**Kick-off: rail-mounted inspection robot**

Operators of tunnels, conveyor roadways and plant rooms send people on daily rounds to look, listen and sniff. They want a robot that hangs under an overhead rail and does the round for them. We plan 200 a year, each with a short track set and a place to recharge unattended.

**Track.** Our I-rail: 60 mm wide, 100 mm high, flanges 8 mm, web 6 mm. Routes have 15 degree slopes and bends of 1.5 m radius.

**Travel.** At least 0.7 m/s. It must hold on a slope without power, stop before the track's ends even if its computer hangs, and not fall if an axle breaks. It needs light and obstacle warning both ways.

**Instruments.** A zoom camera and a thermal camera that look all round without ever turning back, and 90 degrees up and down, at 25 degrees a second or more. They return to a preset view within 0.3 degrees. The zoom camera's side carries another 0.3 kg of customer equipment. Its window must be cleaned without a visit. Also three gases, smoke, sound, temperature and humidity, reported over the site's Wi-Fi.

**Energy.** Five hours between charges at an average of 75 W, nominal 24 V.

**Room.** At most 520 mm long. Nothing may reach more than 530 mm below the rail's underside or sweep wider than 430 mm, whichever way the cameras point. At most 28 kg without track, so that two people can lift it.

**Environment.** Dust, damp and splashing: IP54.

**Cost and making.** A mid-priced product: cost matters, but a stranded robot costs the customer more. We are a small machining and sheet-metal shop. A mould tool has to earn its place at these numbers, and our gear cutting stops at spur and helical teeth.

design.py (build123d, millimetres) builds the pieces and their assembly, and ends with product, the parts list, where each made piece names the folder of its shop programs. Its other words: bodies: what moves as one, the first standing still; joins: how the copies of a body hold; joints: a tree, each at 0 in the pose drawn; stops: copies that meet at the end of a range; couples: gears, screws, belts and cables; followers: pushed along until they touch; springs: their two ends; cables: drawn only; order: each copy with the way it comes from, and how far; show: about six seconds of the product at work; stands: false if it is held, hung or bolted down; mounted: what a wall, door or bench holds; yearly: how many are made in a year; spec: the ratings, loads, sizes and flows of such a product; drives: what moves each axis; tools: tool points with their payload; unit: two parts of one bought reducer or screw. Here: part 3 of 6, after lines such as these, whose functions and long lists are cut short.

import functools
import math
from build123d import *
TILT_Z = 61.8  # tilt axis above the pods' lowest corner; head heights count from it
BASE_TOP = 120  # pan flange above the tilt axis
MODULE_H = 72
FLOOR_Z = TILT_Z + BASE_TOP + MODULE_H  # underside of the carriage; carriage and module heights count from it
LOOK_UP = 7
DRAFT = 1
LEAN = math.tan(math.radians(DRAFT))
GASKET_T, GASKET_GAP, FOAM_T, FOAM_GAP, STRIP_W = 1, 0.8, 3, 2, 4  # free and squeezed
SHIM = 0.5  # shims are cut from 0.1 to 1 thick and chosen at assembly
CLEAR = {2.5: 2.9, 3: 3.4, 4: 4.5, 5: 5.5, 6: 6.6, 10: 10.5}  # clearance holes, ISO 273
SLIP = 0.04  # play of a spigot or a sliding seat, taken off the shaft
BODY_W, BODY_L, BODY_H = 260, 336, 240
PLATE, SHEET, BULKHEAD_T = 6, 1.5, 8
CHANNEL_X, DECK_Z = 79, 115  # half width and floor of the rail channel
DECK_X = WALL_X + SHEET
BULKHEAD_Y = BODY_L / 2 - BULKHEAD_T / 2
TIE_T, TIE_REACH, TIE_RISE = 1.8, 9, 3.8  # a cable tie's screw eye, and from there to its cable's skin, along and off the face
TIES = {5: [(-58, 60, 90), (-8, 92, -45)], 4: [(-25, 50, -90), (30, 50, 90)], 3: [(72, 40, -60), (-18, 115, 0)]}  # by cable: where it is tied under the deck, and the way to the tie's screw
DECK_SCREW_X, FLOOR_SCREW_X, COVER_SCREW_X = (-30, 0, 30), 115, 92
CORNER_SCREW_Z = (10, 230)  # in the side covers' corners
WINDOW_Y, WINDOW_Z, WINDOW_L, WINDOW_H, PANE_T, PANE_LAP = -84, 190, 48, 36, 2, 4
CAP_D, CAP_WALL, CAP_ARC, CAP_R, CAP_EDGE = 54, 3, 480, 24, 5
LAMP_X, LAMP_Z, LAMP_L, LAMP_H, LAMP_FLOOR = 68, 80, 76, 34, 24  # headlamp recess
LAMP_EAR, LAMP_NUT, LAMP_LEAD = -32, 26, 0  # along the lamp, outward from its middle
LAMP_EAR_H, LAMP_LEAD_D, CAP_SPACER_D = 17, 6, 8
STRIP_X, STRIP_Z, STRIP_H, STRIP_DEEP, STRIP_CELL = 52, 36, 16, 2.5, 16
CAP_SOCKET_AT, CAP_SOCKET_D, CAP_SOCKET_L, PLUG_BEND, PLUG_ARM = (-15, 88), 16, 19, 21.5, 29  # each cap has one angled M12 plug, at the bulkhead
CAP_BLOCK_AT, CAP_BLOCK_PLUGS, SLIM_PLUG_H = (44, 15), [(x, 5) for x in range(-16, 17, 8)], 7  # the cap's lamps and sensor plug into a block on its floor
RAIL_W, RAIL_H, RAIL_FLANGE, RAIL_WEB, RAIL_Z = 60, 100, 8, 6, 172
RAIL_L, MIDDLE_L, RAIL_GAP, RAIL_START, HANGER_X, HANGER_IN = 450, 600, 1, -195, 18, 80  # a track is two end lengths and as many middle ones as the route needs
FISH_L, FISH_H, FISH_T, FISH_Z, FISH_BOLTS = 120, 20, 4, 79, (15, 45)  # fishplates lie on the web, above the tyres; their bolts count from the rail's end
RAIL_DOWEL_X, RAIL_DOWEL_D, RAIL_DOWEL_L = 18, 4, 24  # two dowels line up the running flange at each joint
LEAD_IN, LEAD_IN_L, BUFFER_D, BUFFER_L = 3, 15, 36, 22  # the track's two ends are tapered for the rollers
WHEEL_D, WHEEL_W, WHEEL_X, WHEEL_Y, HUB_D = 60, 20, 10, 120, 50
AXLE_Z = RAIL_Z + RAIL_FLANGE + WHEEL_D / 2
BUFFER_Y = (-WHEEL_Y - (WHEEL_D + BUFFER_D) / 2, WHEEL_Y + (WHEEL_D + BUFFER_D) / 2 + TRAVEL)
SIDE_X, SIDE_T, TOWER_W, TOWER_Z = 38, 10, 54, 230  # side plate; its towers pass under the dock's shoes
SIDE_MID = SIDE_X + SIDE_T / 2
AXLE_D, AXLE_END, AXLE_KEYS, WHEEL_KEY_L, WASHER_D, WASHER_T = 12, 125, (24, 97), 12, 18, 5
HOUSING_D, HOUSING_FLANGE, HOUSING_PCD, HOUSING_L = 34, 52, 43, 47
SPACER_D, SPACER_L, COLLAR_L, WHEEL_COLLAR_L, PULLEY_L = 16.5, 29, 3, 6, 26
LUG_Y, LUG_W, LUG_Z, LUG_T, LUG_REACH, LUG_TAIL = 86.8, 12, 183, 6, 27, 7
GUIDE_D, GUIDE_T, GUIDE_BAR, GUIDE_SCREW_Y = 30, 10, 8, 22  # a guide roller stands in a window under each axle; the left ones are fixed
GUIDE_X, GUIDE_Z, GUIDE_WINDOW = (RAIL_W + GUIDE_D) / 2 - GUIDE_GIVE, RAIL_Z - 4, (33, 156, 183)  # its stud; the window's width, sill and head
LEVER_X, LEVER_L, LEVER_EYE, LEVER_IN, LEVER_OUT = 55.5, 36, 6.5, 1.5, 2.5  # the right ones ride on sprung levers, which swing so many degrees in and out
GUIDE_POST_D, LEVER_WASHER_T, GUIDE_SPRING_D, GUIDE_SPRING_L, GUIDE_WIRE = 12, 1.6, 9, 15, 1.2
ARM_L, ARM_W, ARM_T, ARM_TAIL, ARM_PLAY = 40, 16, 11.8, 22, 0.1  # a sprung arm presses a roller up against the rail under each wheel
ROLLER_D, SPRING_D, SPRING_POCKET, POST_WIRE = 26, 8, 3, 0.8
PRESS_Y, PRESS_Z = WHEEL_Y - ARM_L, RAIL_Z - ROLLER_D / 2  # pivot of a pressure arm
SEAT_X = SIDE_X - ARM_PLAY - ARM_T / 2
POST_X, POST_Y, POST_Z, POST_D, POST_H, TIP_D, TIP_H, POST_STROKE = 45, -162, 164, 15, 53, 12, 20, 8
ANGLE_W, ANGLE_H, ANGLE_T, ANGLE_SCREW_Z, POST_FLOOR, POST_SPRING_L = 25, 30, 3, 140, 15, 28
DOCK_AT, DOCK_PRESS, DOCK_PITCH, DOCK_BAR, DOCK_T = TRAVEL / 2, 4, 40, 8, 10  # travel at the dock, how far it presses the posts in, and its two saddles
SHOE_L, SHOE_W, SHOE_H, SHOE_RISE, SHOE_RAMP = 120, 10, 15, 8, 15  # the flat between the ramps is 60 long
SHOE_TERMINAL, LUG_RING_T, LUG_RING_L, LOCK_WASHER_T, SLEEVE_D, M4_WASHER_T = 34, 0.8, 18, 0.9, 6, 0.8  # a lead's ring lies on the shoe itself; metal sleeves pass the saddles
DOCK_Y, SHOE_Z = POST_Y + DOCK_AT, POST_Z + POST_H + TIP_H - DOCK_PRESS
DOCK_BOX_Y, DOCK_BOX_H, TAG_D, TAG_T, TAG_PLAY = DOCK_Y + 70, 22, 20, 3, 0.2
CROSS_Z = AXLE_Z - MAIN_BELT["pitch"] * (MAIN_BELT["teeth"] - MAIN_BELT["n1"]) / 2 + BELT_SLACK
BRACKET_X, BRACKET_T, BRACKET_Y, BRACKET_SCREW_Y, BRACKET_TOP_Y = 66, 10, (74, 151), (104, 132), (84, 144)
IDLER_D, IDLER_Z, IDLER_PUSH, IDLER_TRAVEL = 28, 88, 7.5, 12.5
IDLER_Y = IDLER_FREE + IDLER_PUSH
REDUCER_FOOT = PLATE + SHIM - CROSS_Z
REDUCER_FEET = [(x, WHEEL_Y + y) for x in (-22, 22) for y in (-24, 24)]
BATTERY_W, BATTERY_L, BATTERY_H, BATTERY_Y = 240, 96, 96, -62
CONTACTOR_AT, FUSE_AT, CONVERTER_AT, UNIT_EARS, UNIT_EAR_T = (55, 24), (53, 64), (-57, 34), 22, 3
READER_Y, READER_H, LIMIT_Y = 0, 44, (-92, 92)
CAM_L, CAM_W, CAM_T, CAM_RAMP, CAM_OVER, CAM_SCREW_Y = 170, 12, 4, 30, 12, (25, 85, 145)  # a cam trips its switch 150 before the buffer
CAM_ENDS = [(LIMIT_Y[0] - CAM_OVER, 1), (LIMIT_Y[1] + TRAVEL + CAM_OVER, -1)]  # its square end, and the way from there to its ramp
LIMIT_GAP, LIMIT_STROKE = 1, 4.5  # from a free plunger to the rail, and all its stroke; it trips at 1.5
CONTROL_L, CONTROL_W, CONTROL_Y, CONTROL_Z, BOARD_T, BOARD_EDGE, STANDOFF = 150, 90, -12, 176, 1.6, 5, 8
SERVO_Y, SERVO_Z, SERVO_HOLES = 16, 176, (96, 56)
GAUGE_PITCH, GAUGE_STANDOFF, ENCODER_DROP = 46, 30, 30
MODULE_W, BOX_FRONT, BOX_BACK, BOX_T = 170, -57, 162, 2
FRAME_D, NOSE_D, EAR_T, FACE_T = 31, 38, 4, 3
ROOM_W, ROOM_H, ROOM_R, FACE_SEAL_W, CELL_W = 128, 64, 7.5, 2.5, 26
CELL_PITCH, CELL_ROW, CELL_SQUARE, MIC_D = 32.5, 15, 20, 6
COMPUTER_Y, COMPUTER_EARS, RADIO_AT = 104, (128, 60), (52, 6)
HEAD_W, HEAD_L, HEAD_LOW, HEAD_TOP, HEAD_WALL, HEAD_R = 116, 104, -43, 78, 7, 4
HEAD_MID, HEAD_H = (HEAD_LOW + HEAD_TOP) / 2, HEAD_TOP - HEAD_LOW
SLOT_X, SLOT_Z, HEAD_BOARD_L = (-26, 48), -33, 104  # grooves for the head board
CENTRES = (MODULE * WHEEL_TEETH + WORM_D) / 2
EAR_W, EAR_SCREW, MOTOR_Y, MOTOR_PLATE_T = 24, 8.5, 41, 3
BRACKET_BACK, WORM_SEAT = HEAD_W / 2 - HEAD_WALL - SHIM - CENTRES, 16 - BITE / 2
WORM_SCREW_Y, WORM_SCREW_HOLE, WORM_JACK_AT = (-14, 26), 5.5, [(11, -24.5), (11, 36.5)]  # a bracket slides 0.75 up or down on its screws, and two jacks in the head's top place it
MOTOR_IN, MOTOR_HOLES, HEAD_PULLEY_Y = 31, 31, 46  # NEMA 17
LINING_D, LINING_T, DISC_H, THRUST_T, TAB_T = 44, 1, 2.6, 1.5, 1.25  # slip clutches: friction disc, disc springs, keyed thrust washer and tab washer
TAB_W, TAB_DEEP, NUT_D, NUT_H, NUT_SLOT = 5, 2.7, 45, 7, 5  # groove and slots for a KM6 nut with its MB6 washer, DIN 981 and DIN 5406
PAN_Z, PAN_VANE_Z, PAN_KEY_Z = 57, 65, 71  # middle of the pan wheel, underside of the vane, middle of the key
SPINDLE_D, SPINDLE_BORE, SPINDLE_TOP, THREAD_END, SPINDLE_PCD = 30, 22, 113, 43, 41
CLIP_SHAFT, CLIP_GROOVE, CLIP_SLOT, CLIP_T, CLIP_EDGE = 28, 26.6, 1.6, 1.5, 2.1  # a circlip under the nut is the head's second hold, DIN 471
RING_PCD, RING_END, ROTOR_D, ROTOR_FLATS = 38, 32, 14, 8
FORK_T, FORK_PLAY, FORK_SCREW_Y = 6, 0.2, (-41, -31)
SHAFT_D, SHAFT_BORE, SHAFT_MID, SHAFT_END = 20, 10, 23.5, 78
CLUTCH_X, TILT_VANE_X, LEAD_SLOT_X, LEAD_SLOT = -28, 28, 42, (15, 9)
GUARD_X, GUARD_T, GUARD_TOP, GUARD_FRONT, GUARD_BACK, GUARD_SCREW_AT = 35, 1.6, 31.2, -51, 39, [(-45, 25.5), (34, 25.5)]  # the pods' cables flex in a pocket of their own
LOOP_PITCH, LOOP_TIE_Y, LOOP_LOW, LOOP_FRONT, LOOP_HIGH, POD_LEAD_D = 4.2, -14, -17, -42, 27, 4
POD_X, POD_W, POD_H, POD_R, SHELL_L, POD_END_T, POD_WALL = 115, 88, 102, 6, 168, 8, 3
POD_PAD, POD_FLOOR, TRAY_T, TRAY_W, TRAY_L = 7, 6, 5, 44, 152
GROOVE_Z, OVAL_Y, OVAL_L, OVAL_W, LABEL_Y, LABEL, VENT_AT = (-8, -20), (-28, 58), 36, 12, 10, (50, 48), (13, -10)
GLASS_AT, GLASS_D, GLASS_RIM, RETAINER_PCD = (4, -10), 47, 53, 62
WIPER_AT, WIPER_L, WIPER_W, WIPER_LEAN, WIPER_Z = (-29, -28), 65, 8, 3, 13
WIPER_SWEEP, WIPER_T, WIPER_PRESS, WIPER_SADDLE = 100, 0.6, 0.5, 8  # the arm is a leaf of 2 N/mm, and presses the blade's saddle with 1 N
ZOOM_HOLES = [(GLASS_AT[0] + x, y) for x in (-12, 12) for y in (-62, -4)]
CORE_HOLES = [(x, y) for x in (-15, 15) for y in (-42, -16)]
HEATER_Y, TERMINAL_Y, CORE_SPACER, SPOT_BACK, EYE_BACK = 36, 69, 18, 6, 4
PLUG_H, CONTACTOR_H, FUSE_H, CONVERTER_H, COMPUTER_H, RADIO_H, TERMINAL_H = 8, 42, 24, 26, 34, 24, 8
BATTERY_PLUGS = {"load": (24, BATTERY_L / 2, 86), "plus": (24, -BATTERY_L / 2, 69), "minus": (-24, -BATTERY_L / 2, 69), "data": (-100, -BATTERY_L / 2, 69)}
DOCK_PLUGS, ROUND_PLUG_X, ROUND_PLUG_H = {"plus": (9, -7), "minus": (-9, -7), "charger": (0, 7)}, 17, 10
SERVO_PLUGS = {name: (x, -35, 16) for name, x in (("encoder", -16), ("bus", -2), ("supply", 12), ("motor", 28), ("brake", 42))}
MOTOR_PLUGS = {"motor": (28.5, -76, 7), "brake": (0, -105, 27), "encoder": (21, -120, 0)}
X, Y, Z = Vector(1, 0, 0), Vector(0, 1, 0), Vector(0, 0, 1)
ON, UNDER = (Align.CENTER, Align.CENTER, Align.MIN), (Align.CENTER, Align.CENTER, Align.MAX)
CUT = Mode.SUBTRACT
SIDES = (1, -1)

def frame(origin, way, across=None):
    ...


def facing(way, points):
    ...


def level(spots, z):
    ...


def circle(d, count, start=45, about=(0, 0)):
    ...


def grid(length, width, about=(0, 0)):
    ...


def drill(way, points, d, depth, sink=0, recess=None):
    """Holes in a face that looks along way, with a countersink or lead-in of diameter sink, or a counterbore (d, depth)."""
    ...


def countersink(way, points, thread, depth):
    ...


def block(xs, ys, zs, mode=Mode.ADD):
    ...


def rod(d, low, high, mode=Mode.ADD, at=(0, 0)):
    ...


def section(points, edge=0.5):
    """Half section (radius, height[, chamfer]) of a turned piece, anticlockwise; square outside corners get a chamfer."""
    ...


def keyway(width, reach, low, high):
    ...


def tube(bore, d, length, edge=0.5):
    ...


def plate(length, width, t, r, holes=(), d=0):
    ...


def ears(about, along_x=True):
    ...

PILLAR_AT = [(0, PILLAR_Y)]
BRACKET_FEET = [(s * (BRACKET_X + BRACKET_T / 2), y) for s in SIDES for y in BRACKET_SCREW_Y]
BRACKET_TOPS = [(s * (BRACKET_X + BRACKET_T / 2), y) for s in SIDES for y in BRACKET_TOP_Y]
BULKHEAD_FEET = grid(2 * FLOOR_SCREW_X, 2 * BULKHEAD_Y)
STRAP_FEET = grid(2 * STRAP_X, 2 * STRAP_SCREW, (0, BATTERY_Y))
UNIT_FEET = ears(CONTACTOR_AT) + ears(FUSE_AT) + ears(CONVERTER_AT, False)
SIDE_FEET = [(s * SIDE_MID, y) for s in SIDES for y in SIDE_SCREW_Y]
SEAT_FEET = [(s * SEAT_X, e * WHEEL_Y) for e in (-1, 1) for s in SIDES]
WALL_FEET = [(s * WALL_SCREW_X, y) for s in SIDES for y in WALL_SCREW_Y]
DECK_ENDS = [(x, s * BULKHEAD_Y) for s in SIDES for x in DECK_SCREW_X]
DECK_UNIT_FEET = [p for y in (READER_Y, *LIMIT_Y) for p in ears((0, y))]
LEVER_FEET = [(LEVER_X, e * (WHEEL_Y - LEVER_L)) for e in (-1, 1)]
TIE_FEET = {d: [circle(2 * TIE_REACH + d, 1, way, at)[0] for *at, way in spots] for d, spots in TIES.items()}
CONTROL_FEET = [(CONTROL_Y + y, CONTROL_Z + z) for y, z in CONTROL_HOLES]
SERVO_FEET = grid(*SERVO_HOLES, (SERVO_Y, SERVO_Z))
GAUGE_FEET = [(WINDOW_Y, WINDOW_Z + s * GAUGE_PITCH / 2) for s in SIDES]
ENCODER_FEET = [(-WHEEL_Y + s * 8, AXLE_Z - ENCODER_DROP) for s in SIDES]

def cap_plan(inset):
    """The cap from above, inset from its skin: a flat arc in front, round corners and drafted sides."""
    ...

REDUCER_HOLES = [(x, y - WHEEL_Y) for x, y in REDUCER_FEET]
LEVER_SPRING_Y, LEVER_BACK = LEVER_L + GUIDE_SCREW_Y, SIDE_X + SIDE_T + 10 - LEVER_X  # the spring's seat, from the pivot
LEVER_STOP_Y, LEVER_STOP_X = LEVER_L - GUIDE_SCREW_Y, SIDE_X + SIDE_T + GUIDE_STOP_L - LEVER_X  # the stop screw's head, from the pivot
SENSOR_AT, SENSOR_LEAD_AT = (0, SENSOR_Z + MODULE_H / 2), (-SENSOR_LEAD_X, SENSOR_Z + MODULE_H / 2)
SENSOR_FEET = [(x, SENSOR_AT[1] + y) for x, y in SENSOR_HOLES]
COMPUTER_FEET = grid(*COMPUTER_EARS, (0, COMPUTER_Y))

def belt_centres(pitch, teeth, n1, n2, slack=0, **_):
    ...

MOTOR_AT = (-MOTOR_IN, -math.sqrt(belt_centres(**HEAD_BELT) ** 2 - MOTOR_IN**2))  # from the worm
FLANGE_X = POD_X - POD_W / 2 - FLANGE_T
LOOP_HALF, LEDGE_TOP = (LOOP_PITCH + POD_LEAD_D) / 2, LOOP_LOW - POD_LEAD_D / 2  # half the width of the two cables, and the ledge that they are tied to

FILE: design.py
# ---------------------------------------------------------------- standard parts
HEADS = {  # head diameter, head height and key, by thread
    "ISO4762": {2.5: (4.5, 2.5, 2), 3: (5.5, 3, 2.5), 4: (7, 4, 3), 5: (8.5, 5, 4), 6: (10, 6, 5), 10: (16, 10, 8)},
    "ISO4017": {5: (8, 3.5, 0)},
    "ISO7380": {2.5: (4.7, 1.3, 1.5), 3: (5.7, 1.65, 2), 4: (7.6, 2.2, 2.5), 5: (9.5, 2.75, 3), 6: (10.5, 3.3, 4)},
    "ISO10642": {3: (6.72, 0, 2), 4: (8.96, 0, 2.5), 5: (11.2, 0, 3)},
    "ISO4026": {2: (0, 0, 0.9), 3: (0, 0, 1.5), 4: (0, 0, 2)},
    "ISO4028": {4: (0, 0, 2)},
    "TAPPING": {3.5: (7, 2.6, 2.5)},
}


def hexagon(flats, low, high, mode=Mode.ADD):
    with BuildSketch(Plane.XY.offset(low)) as outline:
        RegularPolygon(flats / 2, 6, major_radius=False)
    extrude(outline.sketch, amount=high - low, mode=mode)


@functools.cache
def screw(name):
    kind, size = SCREWS[name].split()
    d, length = map(float, size.lstrip("M").split("x"))
    head, high, key = HEADS[kind][d]
    top = {
        "ISO4762": [(d / 2, 0), (head / 2, 0), (head / 2, 0.9 * high), (0.45 * head, high)],
        "ISO7380": [(d / 2, 0), (head / 2, 0), (head / 2, 0.15 * high), (0.4 * head, 0.7 * high), (0.26 * head, high)],
        "ISO10642": [(d / 2, (d - head) / 2), (head / 2, 0)],
        "TAPPING": [(d / 2, 0), (head / 2, 0), (head / 2, 0.6 * high), (0.33 * head, high)],
    }.get(kind, [(d / 2, high)])
    tip = [(1.25, -length), (1.25, 2.25 - length), (d / 2, 3 - length)] if kind == "ISO4028" else [(0.39 * d, -length), (d / 2, 0.11 * d - length)]
    with BuildPart() as bolt:
        revolve(section([(0, -length), *tip, *top, (0, high)], 0), Axis.Z)
        if key:
            hexagon(key, high - 0.4 * d, high, CUT)
        else:
            hexagon(head, 0, high)
    return bolt.part


def nut(d, flats, high, crown=0, dome=False):
    with BuildPart() as part:
        hexagon(flats, 0, high)
        if crown:
            rod(0.94 * flats, high, high + crown)
        if dome:
            fillet(part.edges().group_by(Axis.Z)[-1], 0.45 * flats)
        rod(d, 0, 1.2 * d if dome else high + crown, CUT)
    return part.part


def slotted_nut(thread, d, high, slot):
    with BuildPart() as part:
        add(tube(thread, d, high, 0.3))
        with PolarLocations(d / 2, 4, 45):
            Box(slot, slot, high, align=ON, mode=CUT)
    return part.part


def tab_washer():
    """MB6: its inner tab lies in the shaft's groove, and one of its 13 outer tabs is folded into a slot of the nut."""
    fold, wide = (NUT_D - NUT_SLOT) / 2 + 0.1, NUT_SLOT - 0.2
    with BuildPart() as washer:
        with BuildSketch():
            Circle(19)
            with PolarLocations(21, 12, 45 + 360 / 13, 360 * 12 / 13):
                Rectangle(7, wide)
            with PolarLocations(fold + TAB_T, 1, 45):
                Rectangle(5, wide, align=(Align.MAX, Align.CENTER))
            Circle(SPINDLE_D / 2 + 0.05, mode=CUT)
            with Locations((SPINDLE_D / 2 - TAB_DEEP + 0.2, 0)):
                Rectangle(2 * TAB_DEEP, TAB_W - 0.2, align=(Align.MIN, Align.CENTER))
        extrude(amount=TAB_T)
        with PolarLocations(fold + TAB_T / 2, 1, 45):
            Box(TAB_T, wide, TAB_T + 3, align=ON)
    return washer.part


def circlip():
    """DIN 471, as it lies in its groove; its gap points to -y."""
    inner, lug, back, gap = CLIP_GROOVE / 2, 4.7, 3.2, 4.2
    with BuildPart() as clip:
        with BuildSketch():
            with Locations((0, 0.2 * back)):
                Circle(inner + 0.8 * back)
            Rectangle(gap + 8, 2 * inner, align=(Align.CENTER, Align.MAX))
            Circle(inner + lug, mode=Mode.INTERSECT)
            Circle(inner, mode=CUT)
            Rectangle(gap, 2 * inner, align=(Align.CENTER, Align.MAX), mode=CUT)
            with Locations(*[(s * (gap / 2 + 2), -inner - 2) for s in SIDES]):
                Circle(1, mode=CUT)
        extrude(amount=CLIP_T)
    return clip.part


def bearing(bore, d, width, flange=0):
    """Inner and outer ring."""
    with BuildPart() as outer:
        add(tube(bore + 0.35 * (d - bore), d, width, 0.3))
        if flange:
            with Locations((0, 0, width - 1.5)):
                add(tube(d - 1, flange, 1.5, 0))
    return tube(bore, bore + 0.32 * (d - bore), width, 0.3), outer.part


def pin(d, length):
    with BuildPart() as dowel:
        revolve(section([(0, 0), (d / 2, 0), (d / 2, length), (0, length)], 0.3), Axis.Z)
    return dowel.part


def key(width, length):
    """DIN 6885 A, along z, its floor on x = 0."""
    with BuildPart() as feather:
        with BuildSketch(Plane.YZ):
            SlotOverall(length, width, rotation=90)
        extrude(amount=width)
    return feather.part


def o_ring(bore, cord):
    with BuildPart() as ring:
        Torus((bore + cord) / 2, cord / 2)
    return ring.part


def lip_seal(bore, d, width):
    r, h = bore / 2, (d - bore) / 2
    with BuildPart() as seal:
        revolve(section([(r + a * h, b * width) for a, b in ((0.2, 0), (1, 0), (1, 1), (0.75, 1), (0.75, 0.3), (0.4, 0.3), (0.35, 0.9), (0.15, 0.9), (0, 0.7))], 0), Axis.Z)
    return seal.part


def shoulder_screw(d, length, thread, reach, head, high):
    with BuildPart() as bolt:
        revolve(section([(0, -reach), (thread / 2, -reach), (thread / 2, 0), ((d - SLIP) / 2, 0), ((d - SLIP) / 2, length), (head / 2, length), (head / 2, length + high), (0, length + high)], 0.3), Axis.Z)
        hexagon(3, length + 2, length + high, CUT)
    return bolt.part


def ring_terminal():
    """Crimp ring for M4; it lies on z = 0, and its lead leaves along +x."""
    with BuildPart() as terminal:
        with BuildSketch():
            Circle(4.25)
            Rectangle(9, 3.4, align=(Align.MIN, Align.CENTER))
            Circle(2.15, mode=CUT)
        extrude(amount=LUG_RING_T)
        with Locations(frame((LUG_RING_L, 0, 2.5), X)):
            Cylinder(2.45, 10.5, align=UNDER)
    return terminal.part


def cable_tie(cable):
    """Closed round a cable that runs along y; its screw eye lies on z = 0, about the origin."""
    r, strap = cable / 2, 1.2
    with BuildPart() as tie:
        with BuildSketch():
            Circle(4.4)
            Rectangle(6, 6, align=(Align.MIN, Align.CENTER))
            Circle(CLEAR[4] / 2, mode=CUT)
        extrude(amount=TIE_T)
        block((4.4, TIE_REACH - 0.2), (-4.4, 4.4), (0, 6.4))
        with BuildSketch(Plane.XZ):
            with Locations((TIE_REACH + r, TIE_RISE + r)):
                Circle(r + strap)
                Rectangle(r + strap, r + strap, align=(Align.MAX, Align.MAX))
                Circle(r, mode=CUT)
        extrude(amount=1.8, both=True)
    return tie.part


def loop_tie():
    """Closed round the guard's ledge and the two cables on it, which run along z."""
    wide, high = 2 * LOOP_HALF, POD_LEAD_D + 2
    with BuildPart() as tie:
        with BuildSketch():
            with Locations((0, -1)):
                RectangleRounded(wide + 2, high + 2, 1)
                Rectangle(wide, high, mode=CUT)
        extrude(amount=1.25, both=True)
        block((wide / 2 + 0.5, wide / 2 + 3.6), (-3.5, 1.5), (-2.35, 2.35))
    return tie.part


def stud_roller(d, start, width, thread):
    """Stud and roller of a ball-bearing roller; the stud's collar bears on z = 0."""
    with BuildPart() as stud:
        revolve(section([(0, -thread), (3, -thread), (3, 0), (6, 0), (6, start - 0.1), (4, start - 0.1), (4, start + width + 0.1), (6, start + width + 0.1), (6, start + width + 1.1), (0, start + width + 1.1)], 0.3), Axis.Z)
        hexagon(4, start + width - 2, start + width + 1.1, CUT)
    with BuildPart() as roller:
        with Locations((0, 0, start)):
            add(tube(8.06, d, width, 0.6))
    return stud.part, roller.part


def belt_legs(belt):
    """The pitch line, clockwise from the top of the first pulley. For each run: its length, its normal's angle, and the wheel that follows (centre, radius, angle of wrap)."""
    r1, r2 = (belt[n] * belt["pitch"] / (2 * math.pi) for n in ("n1", "n2"))
    wheels = [((0, 0), r1), ((belt_centres(**belt), 0), r2), *belt.get("idlers", ())]  # an idler on the belt's back has a negative radius
    pairs = list(zip(wheels, wheels[1:] + wheels[:1]))
    normals = [math.atan2(b[1] - a[1], b[0] - a[0]) + math.acos((ra - rb) / math.dist(a, b)) for (a, ra), (b, rb) in pairs]
    return [(math.sqrt(math.dist(a, b) ** 2 - (ra - rb) ** 2), come, b, rb, (come - go) % math.copysign(math.tau, rb))
            for ((a, ra), (b, rb)), come, go in zip(pairs, normals, normals[1:] + normals[:1])]


def round_wheel(centre, r, angle, before=0):
    return centre[0] + r * math.cos(angle) - before * math.sin(angle), centre[1] + r * math.sin(angle) + before * math.cos(angle)


def belt_point(belt, s, h):
    """The point s along a belt, and h outside the pitch line."""
    s -= belt.get("slack", 0) / 2
    for run, normal, centre, r, wrap in belt_legs(belt) * 2:
        if s < run + r * wrap:
            return round_wheel(centre, r + h, normal - max(s - run, 0) / r, max(run - s, 0))
        s -= run + r * wrap


def belt_phase(belt, pulley):
    """Angle of a belt tooth that lies on the first (0) or second (1) pulley."""
    x, y = belt_point(belt, (belt["teeth"] // 2 - 0.5 - (belt["n1"] // 4) if pulley else belt["teeth"] - 1.5) * belt["pitch"], 0)
    return math.degrees(math.atan2(y, x - pulley * belt_centres(**belt)))


def timing_belt(belt):
    pitch, land, deep, back = belt["pitch"], belt["land"], belt["deep"], belt["back"]
    tooth = [(-0.27, land), (-0.13, land + deep), (0.13, land + deep), (0.27, land)]
    with BuildPart() as loop:
        with BuildSketch():
            with BuildLine():
                for run, normal, centre, r, wrap in belt_legs(belt):
                    Line(round_wheel(centre, r + back, normal, run), round_wheel(centre, r + back, normal))
                    ThreePointArc(*[round_wheel(centre, r + back, normal - share * wrap) for share in (0, 0.5, 1)])
            make_face()
            Polygon(*[belt_point(belt, (k + 0.5 + u) * pitch, -h) for k in range(belt["teeth"]) for u, h in tooth][::-1], align=None, mode=CUT)
        extrude(amount=belt["width"] / 2, both=True)
    return loop.part


def timing_pulley(belt, teeth, bore, start, length, hub, phase, keyed=False, flanged=True):
    """Its rim begins start above z = 0, and a groove lies phase degrees from +x; keyed, or with a set screw. One without flanges slides into its belt."""
    pitch, face = belt["pitch"], belt["width"] * 17 / 15
    r, flange = teeth * pitch / (2 * math.pi) - belt["land"], 1 if keyed else 0.6
    deep = belt["deep"] + 0.15
    with BuildPart() as pulley:
        with BuildSketch(Plane.XY.offset(start)):
            Circle(r)
            with PolarLocations(r, teeth, phase):
                Polygon((0.1, 0.34 * pitch), (-deep, 0.17 * pitch), (-deep, -0.17 * pitch), (0.1, -0.34 * pitch), align=None, mode=CUT)
        extrude(amount=face + 2 * flange)
        for z in (start, start + flange + face) * flanged:
            rod(2 * r + 2 * flange + 3, z, z + flange)
        rod(hub, *((start + 2 * flange + face, length) if keyed else (0, start)))
        rod(bore, 0, length, CUT)
        if keyed:
            keyway(4, bore / 2 + 1.8, 0, length)
        else:
            drill(X, [(hub / 2, 0, start / 2)], 3, hub / 2)
    return pulley.part


def plugs(way, points):
    """Keyed plugs in their sockets, on a face that looks along way."""
    with Locations(*facing(way, points)):
        Box(10, 9, PLUG_H / 2, align=ON)
        Box(8, 6, PLUG_H, align=ON)
        with Locations((0, 3)):
            Box(2, 2, PLUG_H - 1, align=ON)


def cased_unit(length, width, high, feet, sockets=None, fins=0):
    """A closed unit with ears for M4 screws at feet, and plugs on top."""
    xs, ys = zip(*feet)
    with BuildPart() as unit:
        add(plate(max(max(xs) - min(xs) + 9, length), max(max(ys) - min(ys) + 9, width), UNIT_EAR_T, 2, feet, CLEAR[4]))
        add(finned_unit(length, width, high, fins) if fins else plate(length, width, high, 2))
        if sockets:
            plugs(Z, level(sockets.values(), high))
    return unit.part


def finned_unit(length, width, high, fins):
    with BuildPart() as unit:
        add(plate(length, width, high, 2))
        with Locations((0, width / 4, high)):
            with GridLocations(length / (fins + 1), 0, fins, 1):
                Box(length / (fins + 1) / 2, width * 0.8, 5, align=UNDER, mode=CUT)
    return unit.part


def servo_drive():
    with BuildPart() as drive:
        add(finned_unit(110, 70, 32, 11))
        plugs(-Y, SERVO_PLUGS.values())
        drill(-Z, level(grid(*SERVO_HOLES), 0), 3, 6)
    return drive.part


def gear_motor():
    """Case, motor with brake, rotor and hollow output; the output's bore in the case lies along x at the origin, the motor toward -y."""
    with BuildPart() as case:
        block((-30, 30), (-35, 33), (REDUCER_FOOT, 33))
        fillet(case.edges().filter_by(Axis.X), 4)
        drill(X, [(30, 0, 0)], 25.1, 60)
        drill(X, [(6.1, 0, 0)], 46.4, 12.2)
        drill(-Y, [(0, -35, 0)], 12.1, 15)
        drill(-Z, level(REDUCER_HOLES, REDUCER_FOOT), 5, 14)
    with BuildPart() as motor:
        block((-28.5, 28.5), (-95, -35), (-28.5, 28.5))
        chamfer(motor.edges().filter_by(Axis.Y), 6)
        drill(Y, [(0, -35, 0)], 26.2, 55)
        plugs(X, [MOTOR_PLUGS["motor"]])
    with BuildPart() as brake:
        with Locations(frame((0, -95, 0), -Y)):
            Cylinder(27, 20, align=ON)
            Cylinder(21, 29, align=ON)
    with BuildPart() as rotor:
        with Locations(frame((0, -23.2, 0), Y)):
            Cylinder(6, 66, align=UNDER)
        with Locations(frame((0, -35.2, 0), Y)):
            Cylinder(13, 54, align=UNDER)
    with BuildPart() as output:
        rod(25, -32, 32)
        rod(46, -6, 6)
        rod(14, -32, 32, CUT)
        keyway(5, 9.3, -32, 32)
    return case.part, motor.part, brake.part, rotor.part, output.part


def stepper():
    """NEMA 17, 28 long; the flange lies on z = 0."""
    with BuildPart() as body:
        block((-21.1, 21.1), (-21.1, 21.1), (-28, 0))
        chamfer(body.edges().filter_by(Axis.Z), 4)
        rod(22, 0, 2)
        rod(5.1, -24, 2, CUT)
        drill(Z, level(grid(MOTOR_HOLES, MOTOR_HOLES), 0), 3, 4.5)
    with BuildPart() as shaft:
        rod(5, -23.9, 20)
        block((2, 3), (-3, 3), (4, 20), CUT)
    return body.part, shaft.part


def wiper_motor():
    with BuildPart() as body:
        rod(12 - SLIP, -40, 0)
        rod(3.06, -8, 0, CUT)
    with BuildPart() as shaft:
        rod(3, -7.9, 8)
        block((1, 2), (-2, 2), (1, 8), CUT)
    return body.part, shaft.part


def slip_ring():
    """Capsule with its flange on z = 0, and the rotor, whose leads leave from the middle of its lower end."""
    low = RING_END - BASE_TOP
    with BuildPart() as capsule:
        rod(44, 0, 2.5)
        rod(SPINDLE_BORE - 0.2, low + 14, 6)
        rod(ROTOR_D + 0.1, low + 14, -10, CUT)
        rod(ROTOR_D + 4.1, low + 18, low + 22, CUT)
        drill(Z, level(circle(RING_PCD, 2, 0), 2.5), CLEAR[3], 2.5)
    with BuildPart() as rotor:
        rod(ROTOR_D, low, -10.1)
        rod(ROTOR_D + 4, low + 18.02, low + 21.98)  # its bearing
        for s in SIDES:
            block((-ROTOR_D, ROTOR_D), (s * ROTOR_FLATS / 2, s * ROTOR_D), (low, low + FORK_T + 0.8), CUT)
    return capsule.part, rotor.part


def slotted_switch(length, width, feet=()):
    """Light barrier; its slot opens toward +z and lies across y."""
    with BuildPart() as switch:
        block((-width / 2, width / 2), (-3.8, 3.8), (0, length))
        block((-width, width), (-1.5, 1.5), (length - 7, length), CUT)
        if feet:
            drill(-Z, [(x, 0, 0) for x in feet], 3, 8)
    return switch.part


def headlamp():
    """Housing and lens plate; x points outward along the cap."""
    with BuildPart() as housing:
        with BuildSketch():
            with Locations((4, 0)):
                RectangleRounded(LAMP_L - 12, 26, 5)
        extrude(amount=12)
        with BuildSketch():
            with Locations((LAMP_EAR + 2, 0)):
                SlotCenterToCenter(4, 9)
        extrude(amount=LAMP_EAR_H)
        drill(Z, [(LAMP_EAR, 0, LAMP_EAR_H)], CLEAR[3], LAMP_EAR_H)
        drill(-Z, [(LAMP_NUT, 0, 0)], 3, 7)
    with BuildPart() as lenses:
        with BuildSketch(Plane.XY.offset(12)):
            with Locations((6.5, 0)):
                RectangleRounded(LAMP_L - 18, 24, 4)
        extrude(amount=1)
        with Locations(*[(x, 0, 13) for x in (-12.5, 6.5, 25.5)]):
            Cylinder(9, 3.5, align=ON)
        fillet(lenses.edges().group_by(Axis.Z)[-1], 3)
    return housing.part, lenses.part

def strip_lamp():
    """Flexible LED strip as it lies in the right-hand groove, about its middle height; its face has two staggered rows of lens cells."""
    with BuildPart() as joints:
        block((0, BODY_W), (-2 * CAP_D, 0), (-0.4, 0.4))
        for row, z in enumerate((STRIP_H, -STRIP_H)):
            for x in (STRIP_X + (k + 1 - row / 2) * STRIP_CELL for k in range(4)):
                block((x - 0.4, x + 0.4), (-2 * CAP_D, 0), (0, z))
            y = (row / 2 - 1.5) * STRIP_CELL
            block((STRIP_X, BODY_W), (y - 0.4, y + 0.4), (0, z))
        extrude(cap_plan(0.2), amount=STRIP_H, both=True, mode=CUT)
    with BuildPart() as strip:
        extrude(cap_plan(-0.3), amount=STRIP_H / 2 - 0.4, both=True)
        extrude(cap_plan(STRIP_DEEP), amount=STRIP_H, both=True, mode=CUT)
        block((-BODY_W, STRIP_X + 0.5), (-2 * CAP_D, 1), (-STRIP_H, STRIP_H), CUT)
        block((0, BODY_W), (-1, 1), (-STRIP_H, STRIP_H), CUT)
        add(joints.part, mode=CUT)
    return strip.part


def panel_part(thread, bezel, high, length, dimple=0):
    """A round part for a panel hole; its bezel stands on z = 0."""
    with BuildPart() as part:
        revolve(section([(0, -length), (thread / 2, -length), (thread / 2, 0), (bezel / 2, 0, 0), (bezel / 2, high), (0, high)], 0.4), Axis.Z)
        if dimple:
            drill(Z, [(0, 0, high)], dimple, 0.8)
    return part.part


def stop_button():
    with BuildPart() as body:
        add(panel_part(16, 22, 5, 30))
        rod(13.1, -6, 5, CUT)
    with BuildPart() as head:
        rod(28, 10, 19)
        fillet(head.edges().group_by(Axis.Z)[-1], 4)
        rod(13, -1.9, 10)
        with BuildSketch(Plane.XY.offset(19)):
            for a in (0, 120, 240):
                SlotArc(CenterArc((0, 0), 7, a, 70), 1.6)
        extrude(amount=-0.6, mode=CUT)
    return body.part, head.part


def limit_switch():
    """Case and roller plunger, as it stands free."""
    axle = RAIL_Z - DECK_Z - LIMIT_GAP - 4.5
    with BuildPart() as case:
        add(cased_unit(26, 24, 38, ears((0, 0))))
        rod(12, 38, 42)
        rod(7.1, 24, 42, CUT)
    with BuildPart() as plunger:
        rod(7, 24 + LIMIT_STROKE, axle)
        with Locations(frame((0, 0, axle), X)):
            Cylinder(4.5, 5)
    return case.part, plunger.part


def foam(width, length):
    with BuildPart() as strip:
        Box(width, length, FOAM_T, align=ON)
    return strip.part


def disc_springs():
    """Four nested springs as they are set; their rim lies on z = 0."""
    return turned_unit([(15.25, 0.2), (22.25, 0), (23.25, 0), (23.25, DISC_H - 0.2), (16.25, DISC_H), (15.25, DISC_H)])


def sensor_cell(nose=0, d=12):
    """Flanged sensor behind the face; its gasket lies on z = 0, and a probe has a nose through both."""
    with BuildPart() as cell:
        with BuildSketch():
            RectangleRounded(CELL_W, CELL_W, 4)
        extrude(amount=-5)
        rod(20, -18, -5)
        drill(Z, level(grid(CELL_SQUARE, CELL_SQUARE), 0), 2.5, 5)
        if nose:
            rod(d, 0, nose)
    return cell.part


def zoom_camera():
    """In the pod's coordinates."""
    x, z = GLASS_AT
    with BuildPart() as camera:
        block((x - 25, x + 25), (-74, 8), (z - 30, z + 30))
        chamfer(camera.edges().filter_by(Axis.Y), 3)
        with Locations(frame((x, -74, z), -Y)):
            Cylinder(22, 8, align=ON)
        drill(-Y, [(x, -82, z)], 38, 2)
        drill(-Z, level(ZOOM_HOLES, z - 30), 3, 6.5)
        drill(-Z, [(0, OVAL_Y[0], z - 30)], 6.35, 2)
    return camera.part


def thermal_core():
    """In the pod's coordinates."""
    with BuildPart() as core:
        block((-22, 22), (-48, -8), (-22, 22))
        chamfer(core.edges().filter_by(Axis.Y), 2)
        with Locations(frame((0, -48, 0), -Y)):
            Cylinder(14, 8, align=ON)
            Cylinder(12.5, 18, align=ON)
        drill(-Z, level(CORE_HOLES, -22), 3, 8.5)
    return core.part


def turned_unit(points):
    with BuildPart() as unit:
        revolve(section(points, 0), Axis.Z)
    return unit.part


def grommet(hole, bore, panel, lap=1):
    r, lip = hole / 2, hole / 2 + lap
    return turned_unit([(bore / 2, -1), (lip, -1), (lip, 0), (r, 0), (r, panel), (lip, panel), (lip, panel + 1), (bore / 2, panel + 1)])


def plug_grommet(hole, bore, length):
    """Slit, so that it goes round a lead; it is pushed into its hole up to its one lip."""
    r, lip = hole / 2 + 0.1, hole / 2 + 1.5
    return turned_unit([(bore / 2, -1.5), (lip, -1.5), (lip, 0), (r, 0), (r, length), (bore / 2, length)])


def slot_liner(wall=1):
    """Rubber sleeve in the tilt shaft's slot, trimmed flush with the shaft.."""
    length, width = LEAD_SLOT
    with BuildPart() as liner:
        with BuildSketch():
            SlotOverall(length, width)
            SlotOverall(length - 2 * wall, width - 2 * wall, mode=CUT)
        extrude(amount=SHAFT_MID / 2)
        Cylinder(SHAFT_MID / 2 - 0.1, 2 * length, rotation=(0, 90, 0), mode=Mode.INTERSECT)
        Cylinder(SHAFT_BORE / 2, 2 * length, rotation=(0, 90, 0), mode=CUT)
    return liner.part


def tapped_unit(body, feet, depth=6):
    with BuildPart() as unit:
        add(body)
        drill(-Z, level(feet, 0), 3, depth)
    return unit.part


def battery_gauge():
    with BuildPart() as gauge:
        add(plate(WINDOW_L, GAUGE_PITCH + 8, 2, 2, [(0, s * GAUGE_PITCH / 2) for s in SIDES], CLEAR[3]))
        add(plate(WINDOW_L, WINDOW_H, 11, 1))
    return gauge.part


def encoder_ring():
    with BuildPart() as ring:
        add(tube(AXLE_D, 20, PULLEY_L))
        with Locations((0, 0, 2)):
            add(tube(19, 40, 10))
    return ring.part


def wiper_blade():
    """Lip on a stiff back; it rocks on the saddle in its middle, by which the arm holds it."""
    start, end, back, lip = 12, WIPER_L - 2, WIPER_Z - 1, POD_END_T - WIPER_PRESS
    with BuildPart() as blade:
        with BuildSketch(Plane.XZ.offset(-start)):
            Polygon((-0.4, lip), (0.4, lip), (1, POD_END_T + 2), (3, POD_END_T + 2.5), (3, back), (-3, back), (-3, POD_END_T + 2.5), (-1, POD_END_T + 2), align=None)
        extrude(amount=start - end)
        block((-3, 3), ((start + end - WIPER_SADDLE) / 2, (start + end + WIPER_SADDLE) / 2), (back, WIPER_Z))
    return blade.part


def pod_terminal():
    """With the round keyed plug of the pod's cable, which is slim enough to pass the tilt shaft's slot and bore."""
    with BuildPart() as terminal:
        add(plate(44, 12, TERMINAL_H, 1))
        rod(8, TERMINAL_H, TERMINAL_H + 4, at=(ROUND_PLUG_X, 0))
        rod(6, TERMINAL_H, TERMINAL_H + ROUND_PLUG_H, at=(ROUND_PLUG_X, 0))
        block((ROUND_PLUG_X - 0.5, ROUND_PLUG_X + 0.5), (0, 3.4), (TERMINAL_H, TERMINAL_H + 6))
    return terminal.part


def cap_socket():
    """M12 A-coded panel socket (IEC 61076-2-101); its flange stands on z = 0."""
    r = CAP_SOCKET_D / 2
    return turned_unit([(0, -CAP_SOCKET_L), (3.5, -CAP_SOCKET_L), (3.5, -15), (r, -15), (r, 0), (10, 0), (10, 4), (6, 4), (6, -5), (0, -5)])


def cap_plug():
    """Angled M12 plug, as it sits in that socket; its cable leaves along -y."""
    with BuildPart() as plug:
        revolve(section([(0, -4.5), (6, -4.5), (6, 4), (10, 4), (10, 9.5), (9.5, 9.5), (9.5, PLUG_BEND + 9.5, 3), (0, PLUG_BEND + 9.5)], 0.4), Axis.Z)
        with Locations(frame((0, 0, PLUG_BEND), -Y)):
            Cylinder(8, PLUG_ARM, align=ON)
    return plug.part


def cap_block():
    """With the five slim keyed plugs of the lamps and the sensor, which pass the cap's lead holes."""
    with BuildPart() as terminal:
        add(plate(44, 20, TERMINAL_H, 2))
        for at in CAP_BLOCK_PLUGS:
            rod(6.5, TERMINAL_H, TERMINAL_H + 2, at=at)
            rod(5, TERMINAL_H, TERMINAL_H + SLIM_PLUG_H, at=at)
    return terminal.part


def battery():
    with BuildPart() as pack:
        block((-BATTERY_W / 2, BATTERY_W / 2), (-BATTERY_L / 2, BATTERY_L / 2), (0, BATTERY_H))
        fillet(pack.edges(), 3)
        for x, y, z in BATTERY_PLUGS.values():
            plugs(Y * math.copysign(1, y), [(x, y, z)])
    return pack.part


SADDLE_AT = [(0, DOCK_Y + e * DOCK_PITCH / 2) for e in (-1, 1)]
SADDLE_FEET = grid(2 * HANGER_X, DOCK_PITCH, (0, DOCK_Y))
TAG_Y = READER_Y + DOCK_AT
MIDDLE_START = RAIL_START + RAIL_L + RAIL_GAP
JOINT_Y = (MIDDLE_START - RAIL_GAP / 2, MIDDLE_START + MIDDLE_L + RAIL_GAP / 2)


def rail_length(length, joints):
    """Extruded rail along y, its underside on z = 0; joints: its square ends, each with the way into the rail."""
    half, web = RAIL_W / 2, RAIL_WEB / 2
    side = [(half, 0), (half, RAIL_FLANGE), (web, RAIL_FLANGE), (web, RAIL_H - RAIL_FLANGE), (half, RAIL_H - RAIL_FLANGE), (half, RAIL_H)]
    with BuildPart() as rail:
        with BuildSketch(Plane.XZ) as profile:
            Polygon(*side, *[(-x, z) for x, z in side[::-1]], align=None)
            fillet([v for v in profile.vertices() if abs(v.X) < half / 2], 3)
        extrude(amount=-length)
        drill(Z, [(s * HANGER_X, y, RAIL_H) for s in SIDES for y in (HANGER_IN, length - HANGER_IN)], 9, RAIL_FLANGE)  # for M8 hanger bolts
        for end, way in joints:
            drill(X, [(web, end + way * y, FISH_Z) for y in FISH_BOLTS], CLEAR[6], RAIL_WEB)
            drill(-Y * way, [(s * RAIL_DOWEL_X, end, RAIL_FLANGE / 2) for s in SIDES], RAIL_DOWEL_D, RAIL_DOWEL_L / 2 + 1, sink=RAIL_DOWEL_D + 0.6)  # H7
    return rail.part


def make_rail():
    """End length of the track: square and spliced at one end, with lead-ins, buffer and limit cam at the other.."""
    half = RAIL_W / 2
    with BuildPart() as rail:
        add(rail_length(RAIL_L, [(RAIL_L, -1)]))
        with BuildSketch(Plane.YZ):  # lead-ins: under the flange, and on both its edges
            Polygon((0, 0), (LEAD_IN_L, 0), (0, LEAD_IN), align=None)
        extrude(amount=half, both=True, mode=CUT)
        with BuildSketch():
            for s in SIDES:
                Polygon((s * half, 0), (s * half, LEAD_IN_L), (s * (half - LEAD_IN), 0), align=None)
        extrude(amount=RAIL_FLANGE, dir=Z, mode=CUT)
        drill(X, [(RAIL_WEB / 2, BUFFER_Y[0] - RAIL_START, AXLE_Z - RAIL_Z)], CLEAR[10], RAIL_WEB)
        drill(-Z, [(0, CAM_ENDS[0][0] + y - RAIL_START, 0) for y in CAM_SCREW_Y], 4, 11)  # M4
    return rail.part


def make_middle_rail():
    """Square and spliced at both ends. Each has the holes for a dock and the pocket for a tag.."""
    with BuildPart() as rail:
        add(rail_length(MIDDLE_L, [(0, 1), (MIDDLE_L, -1)]))
        drill(Z, [(x, y - MIDDLE_START, RAIL_H) for x, y in SADDLE_FEET + ears((0, DOCK_BOX_Y))], 4, RAIL_FLANGE)  # M4
        drill(-Z, [(0, TAG_Y - MIDDLE_START, 0)], TAG_D + TAG_PLAY, TAG_T + TAG_PLAY)  # a tag lies sunk, clear of the limit plungers
    return rail.part


FISH_HOLES = [(s * (RAIL_GAP / 2 + y), 0) for s in (-1, 1) for y in FISH_BOLTS]


def make_fishplate():
    return plate(FISH_L, FISH_H, FISH_T, 2, FISH_HOLES, CLEAR[6])


def make_limit_cam():
    """Flat bar under the rail, which lies on z = 0.."""
    with BuildPart() as cam:
        with BuildSketch(Plane.YZ):
            Polygon((0, 0), (0, -CAM_T), (CAM_L - CAM_T / math.tan(math.radians(CAM_RAMP)), -CAM_T), (CAM_L, 0), align=None)
        extrude(amount=CAM_W / 2, both=True)
        countersink(-Z, [(0, y, -CAM_T) for y in CAM_SCREW_Y], 4, CAM_T)
    return cam.part


SADDLE_DROP = RAIL_Z + RAIL_H - SHOE_Z - SHOE_H


def make_dock_saddle():
    """Insulator that straddles the rail's top, which lies on y = 0."""
    outer, inner = POST_X + 7, RAIL_W / 2 + 0.3
    half = [(inner, 0), (inner, -SADDLE_DROP), (outer, -SADDLE_DROP), (outer, DOCK_BAR)]
    with BuildPart() as saddle:
        with BuildSketch(Plane.XY.offset(-DOCK_T / 2)) as outline:
            Polygon(*half, *[(-x, y) for x, y in half[::-1]], align=None)
            fillet(outline.vertices().group_by(Axis.Y)[-1], 2)
        extrude(amount=DOCK_T)
        drill(Y, [(s * HANGER_X, DOCK_BAR, 0) for s in SIDES], SLEEVE_D, DOCK_BAR)
        drill(Y, [(s * POST_X, DOCK_BAR, 0) for s in SIDES], SLEEVE_D, DOCK_BAR + SADDLE_DROP)
    return saddle.part


def make_dock_shoe():
    """Contact for a post, with a ramp at each end."""
    half = [(SHOE_L / 2 - SHOE_RISE / math.tan(math.radians(SHOE_RAMP)), 0), (SHOE_L / 2, SHOE_RISE), (SHOE_L / 2, SHOE_H)]
    with BuildPart() as shoe:
        with BuildSketch(Plane.XY.offset(-SHOE_W / 2)):
            Polygon(*half, *[(-x, y) for x, y in half[::-1]], align=None)
        extrude(amount=SHOE_W)
        drill(Y, [(x, SHOE_H, 0) for x in (-DOCK_PITCH / 2, DOCK_PITCH / 2, SHOE_TERMINAL)], 4, 11)  # M4
    return shoe.part


# ---------------------------------------------------------------- places
CAR, HEAD = Pos(0, 0, FLOOR_Z), Pos(0, 0, TILT_Z)
BOX, TILT = CAR * Pos(0, 0, -MODULE_H), HEAD * Rot(-LOOK_UP, 0, 0)
FLIP = Rot(180, 0, 0)


def on(frames, spots=((0, 0),), z=0, down=False):
    """Places at spots of each frame, z above it."""
    return [f * Pos(x, y, z) * (FLIP if down else Location()) for f in (frames if isinstance(frames, list) else [frames]) for x, y in spots]


CORNERS = [(s, e) for e in (-1, 1) for s in SIDES]  # right and left in front, right and left behind
AXLES = [CAR * frame((0, e * WHEEL_Y, AXLE_Z), X * s, Z) for s, e in CORNERS]
CROSS = [CAR * frame((0, WHEEL_Y, CROSS_Z), X * s, Z) for s in SIDES]
IDLERS = [CAR * frame((s * (BRACKET_X + BRACKET_T), IDLER_Y, IDLER_Z), X * s) for s in SIDES]
BUFFERS = [CAR * frame((0, y, AXLE_Z), X) for y in BUFFER_Y]
CAMS = [CAR * frame((0, end, RAIL_Z), Z, X * way) for end, way in CAM_ENDS]
LIMITS, LIMIT_IN = on(CAR, [(0, y) for y in LIMIT_Y], DECK_Z), (CAM_T - LIMIT_GAP, 0)
ARMS = [CAR * frame((s * SEAT_X, e * PRESS_Y, PRESS_Z), -X * e, Y * e) for s, e in CORNERS]
PIVOTS = [CAR * frame((s * SIDE_X, e * PRESS_Y, PRESS_Z), -X * s, Y * e) for s, e in CORNERS]
ROLLERS = on(PIVOTS, [(ARM_L, 0)], ARM_PLAY + ARM_T)
SPRINGS = [arm * frame((ARM_L, ARM_W / 2 - SPRING_POCKET, 0), Y) for arm in ARMS]
GUIDES = [CAR * frame((-SIDE_X - SIDE_T, e * WHEEL_Y, GUIDE_Z), Z, -X) for e in (-1, 1)]
LEVERS = [CAR * frame((*at, GUIDE_Z - GUIDE_T / 2), Z * e, X) for at, e in zip(LEVER_FEET, (-1, 1))]
LEVER_SEATS, LEVER_SPRINGS = on(CAR, LEVER_FEET, GUIDE_Z - GUIDE_T - LEVER_WASHER_T), [lever * frame((LEVER_BACK, LEVER_SPRING_Y, 0), X) for lever in LEVERS]
LEVER_STOPS = [lever * frame((LEVER_STOP_X, LEVER_STOP_Y, 0), X) for lever in LEVERS]
GUIDE_PIN_L = LEVER_X + LEVER_BACK + GUIDE_SPRING_L - SIDE_X - SIDE_T
SPLICES = [CAR * frame((0, y, RAIL_Z + FISH_Z), X, Y) for y in JOINT_Y]
GUIDE_STUDS = on(CAR, [(s * GUIDE_X, e * WHEEL_Y) for s, e in CORNERS], GUIDE_Z)
RAIL_TOP = CAR * Pos(0, 0, RAIL_Z + RAIL_H)
DOCK_BOX, SHOE_SCREWS = RAIL_TOP * Pos(0, DOCK_BOX_Y), on(RAIL_TOP, [(s * POST_X, y) for _, y in SADDLE_AT for s in SIDES], DOCK_BAR)
SADDLE_SCREWS, SHOE_TERMINALS = on(RAIL_TOP, SADDLE_FEET, DOCK_BAR), [CAR * frame((s * POST_X, DOCK_Y + SHOE_TERMINAL, SHOE_Z + SHOE_H), Z, Y) for s in SIDES]
TIE_PLACES = {d: [CAR * Pos(*at, DECK_Z - PLATE) * Rot(0, 0, way + 180) * FLIP for at, (*_, way) in zip(TIE_FEET[d], spots)] for d, spots in TIES.items()}
LUGS = [CAR * frame((s * SIDE_MID, e * LUG_Y, LUG_Z), Z, X * s) for s, e in CORNERS]
POSTS = [CAR * frame((s * POST_X, POST_Y, POST_Z), Z, -X * s) for s in SIDES]
RIGHT_WALL, LEFT_WALL = CAR * frame((DECK_X, 0, 0), X, Y), CAR * frame((-DECK_X, 0, 0), -X, -Y)
CAPS = [CAR * Rot(0, 0, turn) * Pos(0, -BODY_L / 2 - FOAM_GAP, 0) for turn in (0, 180)]
FRONTS = [cap * frame((0, 0, 0), -Y, X) for cap in CAPS]
ENDS = on(FRONTS, z=-FOAM_GAP)  # the bulkheads' outer faces
CAP_SOCKETS = on(ENDS, [CAP_SOCKET_AT])
CAP_BLOCKS = [cap * Pos(CAP_BLOCK_AT[0], -CAP_BLOCK_AT[1], CAP_WALL + CAP_BLOCK_AT[1] * LEAN) * Rot(-DRAFT, 0, 0) for cap in CAPS]
LAMPS = [cap * frame((s * LAMP_X, -LAMP_FLOOR, LAMP_Z), -Y, X * s) for cap in CAPS for s in SIDES]
NOSE = CAR * frame((0, BOX_FRONT, -MODULE_H / 2), -Y, X)
HOUSING_Z = FRAME_D + GASKET_GAP
FACE_Z = HOUSING_Z + NOSE_D
CELL_Z, CELL_NOSE = FACE_Z - GASKET_GAP, GASKET_GAP + FACE_T
DRIVES = [HEAD * Pos(CENTRES, 0, PAN_Z), HEAD * Rot(0, 0, 180) * Pos(CENTRES, 0, CENTRES)]  # pan, tilt
WORMS = [drive * frame((0, 0, 0), Y, toward) for drive, toward in zip(DRIVES, (-X, -Z))]
STEPPERS = [drive * frame((MOTOR_AT[0], MOTOR_Y, MOTOR_AT[1]), Y, -X) for drive in DRIVES]
MOTOR_PLATES = [drive * frame((0, MOTOR_Y, 0), -Y, X) for drive in DRIVES]
WORM_SCREWS = [drive * frame((BRACKET_BACK + SHIM + HEAD_WALL, y, 0), X) for drive in DRIVES for y in WORM_SCREW_Y]
HEAD_PULLEY_END, GUARD = HEAD_PULLEY_Y + 14, HEAD * frame((GUARD_X, 0, 0), X, Y)  # the pulleys' hubs point out of the housing, where a key reaches their screws
COVERS = [HEAD * frame((0, e * (HEAD_L / 2 + GASKET_GAP), HEAD_MID), Y * e, -X * e) for e in (-1, 1)]
CARTRIDGES = [HEAD * frame((s * HEAD_W / 2, 0, 0), X * s, Z) for s in SIDES]
SHAFT, CLUTCH = TILT * frame((0, 0, 0), X, Z), TILT * frame((CLUTCH_X, 0, 0), -X, Z)
FLANGES = [TILT * frame((s * FLANGE_X, 0, 0), X * s, Z) for s in SIDES]
THERMAL, CAMERA = PODS = [TILT * Pos(s * POD_X, 0, 0) for s in SIDES]
THERMAL_FACE, CAMERA_FACE = FACES = [pod * frame((0, -SHELL_L / 2 - GASKET_GAP, 0), -Y, X) for pod in PODS]
LIDS = [pod * frame((0, SHELL_L / 2 + GASKET_GAP, 0), Y, -X) for pod in PODS]
WIPER = CAMERA_FACE * Pos(*WIPER_AT) * Rot(0, 0, -WIPER_LEAN)
SQUEEZED = -(GASKET_T + GASKET_GAP) / 2
TRAY_Z = POD_FLOOR - POD_H / 2
BATTERY, CONTACTOR, FUSE, CONVERTER = on(CAR, [(0, BATTERY_Y), CONTACTOR_AT, FUSE_AT, CONVERTER_AT], PLATE)
COMPUTER, RADIO = on(BOX, [(0, COMPUTER_Y), RADIO_AT], BOX_T + PLATE)
GEARBOX, SERVO = CAR * Pos(0, WHEEL_Y, CROSS_Z), RIGHT_WALL * Pos(SERVO_Y, SERVO_Z)
CONTROL_BOARD = LEFT_WALL * Pos(-CONTROL_Y, CONTROL_Z, STANDOFF - SHEET)
SENSOR_BOARD, HEAD_BOARD = NOSE * Pos(*SENSOR_AT, STANDOFF - BOX_T), HEAD * Pos(sum(SLOT_X) / 2, 0, SLOT_Z)
TERMINALS = on(PODS, [(0, TERMINAL_Y)], TRAY_Z + TRAY_T)
mirrored = lambda spots: [(-y, z) for y, z in spots]

SCREW_PLACES = {  # name: size, places
    "Buffer bolt": ("ISO4762 M10x60", on(BUFFERS, z=RAIL_WEB / 2 + BUFFER_L)),
    "Cam screw": ("ISO10642 M4x12", on(CAMS, [(0, y) for y in CAM_SCREW_Y], -CAM_T, True)),
    "Splice bolt": ("ISO4762 M6x25", on(SPLICES, FISH_HOLES, RAIL_WEB / 2 + FISH_T)),
    "Saddle screw": ("ISO4762 M4x16", on(SADDLE_SCREWS, z=M4_WASHER_T)),
    "Shoe screw": ("ISO4762 M4x40", on(SHOE_SCREWS, z=M4_WASHER_T)),
    "Terminal screw": ("ISO4762 M4x10", on(SHOE_TERMINALS, z=LUG_RING_T + LOCK_WASHER_T)),
    "Dock box screw": ("ISO7380 M4x10", on(DOCK_BOX, ears((0, 0)), UNIT_EAR_T)),
    "Floor screw": ("ISO10642 M5x16", on(CAR, PILLAR_AT + BRACKET_FEET, down=True)),
    "Reducer screw": ("ISO7380 M5x16", on(CAR, REDUCER_FEET, down=True)),
    "Wheel screw": ("ISO4017 M5x12", on(AXLES, z=WHEEL_X, down=True)),
    "Bulkhead screw": ("ISO10642 M3x12", on(CAR, BULKHEAD_FEET, down=True)),
    "Deck screw": ("ISO10642 M5x16", on(CAR, PILLAR_AT + BRACKET_TOPS, DECK_Z)),
    "Deck end screw": ("ISO7380 M4x16", on(CAR, DECK_ENDS, DECK_Z)),
    "Side plate screw": ("ISO4762 M5x16", on(CAR, SIDE_FEET, DECK_Z - PLATE, True)),
    "Seat screw": ("ISO4762 M4x12", on(CAR, SEAT_FEET, DECK_Z - PLATE, True)),
    "Guide post screw": ("ISO4762 M5x16", on(CAR, LEVER_FEET, DECK_Z - PLATE, True)),
    "Tie screw": ("ISO7380 M4x6", on(sum(TIE_PLACES.values(), []), z=TIE_T)),
    "Housing screw": ("ISO4762 M4x12", on(AXLES, circle(HOUSING_PCD, 4), SIDE_X + SIDE_T + 5)),
    "Guide screw": ("ISO4762 M4x16", [guide * frame((GUIDE_BAR, s * GUIDE_SCREW_Y, -GUIDE_T / 2), X) for guide in GUIDES for s in SIDES]),
    "Lug screw": ("ISO7380 M5x16", on(LUGS, z=LUG_T)),
    "Angle screw": ("ISO10642 M4x12", [CAR * frame((s * SIDE_MID, -WHEEL_Y - TOWER_W / 2 - ANGLE_T, ANGLE_SCREW_Z), -Y) for s in SIDES]),
    "Jack screw": ("ISO4762 M4x25", [CAR * frame((s * (BRACKET_X + BRACKET_T / 2), IDLER_Y - 3 - 25, IDLER_Z), -Y) for s in SIDES]),
    "Strap screw": ("ISO7380 M4x6", on(CAR, STRAP_FEET, PLATE + SHEET)),
    "Unit screw": ("ISO7380 M4x8", on(CAR, UNIT_FEET, PLATE + UNIT_EAR_T) + on(CAR, DECK_UNIT_FEET, DECK_Z + UNIT_EAR_T) + on(BOX, COMPUTER_FEET + ears(RADIO_AT, False), BOX_T + PLATE + UNIT_EAR_T)),
    "Wall screw": ("ISO7380 M4x6", on(CAR, WALL_FEET, DECK_Z + SHEET)),
    "Wall unit screw": ("ISO7380 M3x6", on(RIGHT_WALL, SERVO_FEET + GAUGE_FEET, -SHEET, True) + on(LEFT_WALL, mirrored(ENCODER_FEET), -SHEET, True)),
    "Gauge screw": ("ISO7380 M3x6", on(RIGHT_WALL, GAUGE_FEET, GAUGE_STANDOFF + 2)),
    "Board screw": ("ISO7380 M3x6", on(LEFT_WALL, mirrored(CONTROL_FEET), STANDOFF - SHEET + BOARD_T) + on(NOSE, SENSOR_FEET, STANDOFF - BOX_T + BOARD_T)),
    "Cover screw": ("ISO7380 M4x10", on(CAR, grid(2 * COVER_SCREW_X, 2 * BULKHEAD_Y), BODY_H)),
    "Corner screw": ("ISO7380 M3x8", [CAR * frame((s * BODY_W / 2, e * BULKHEAD_Y, z), X * s) for s in SIDES for e in SIDES for z in CORNER_SCREW_Z]),
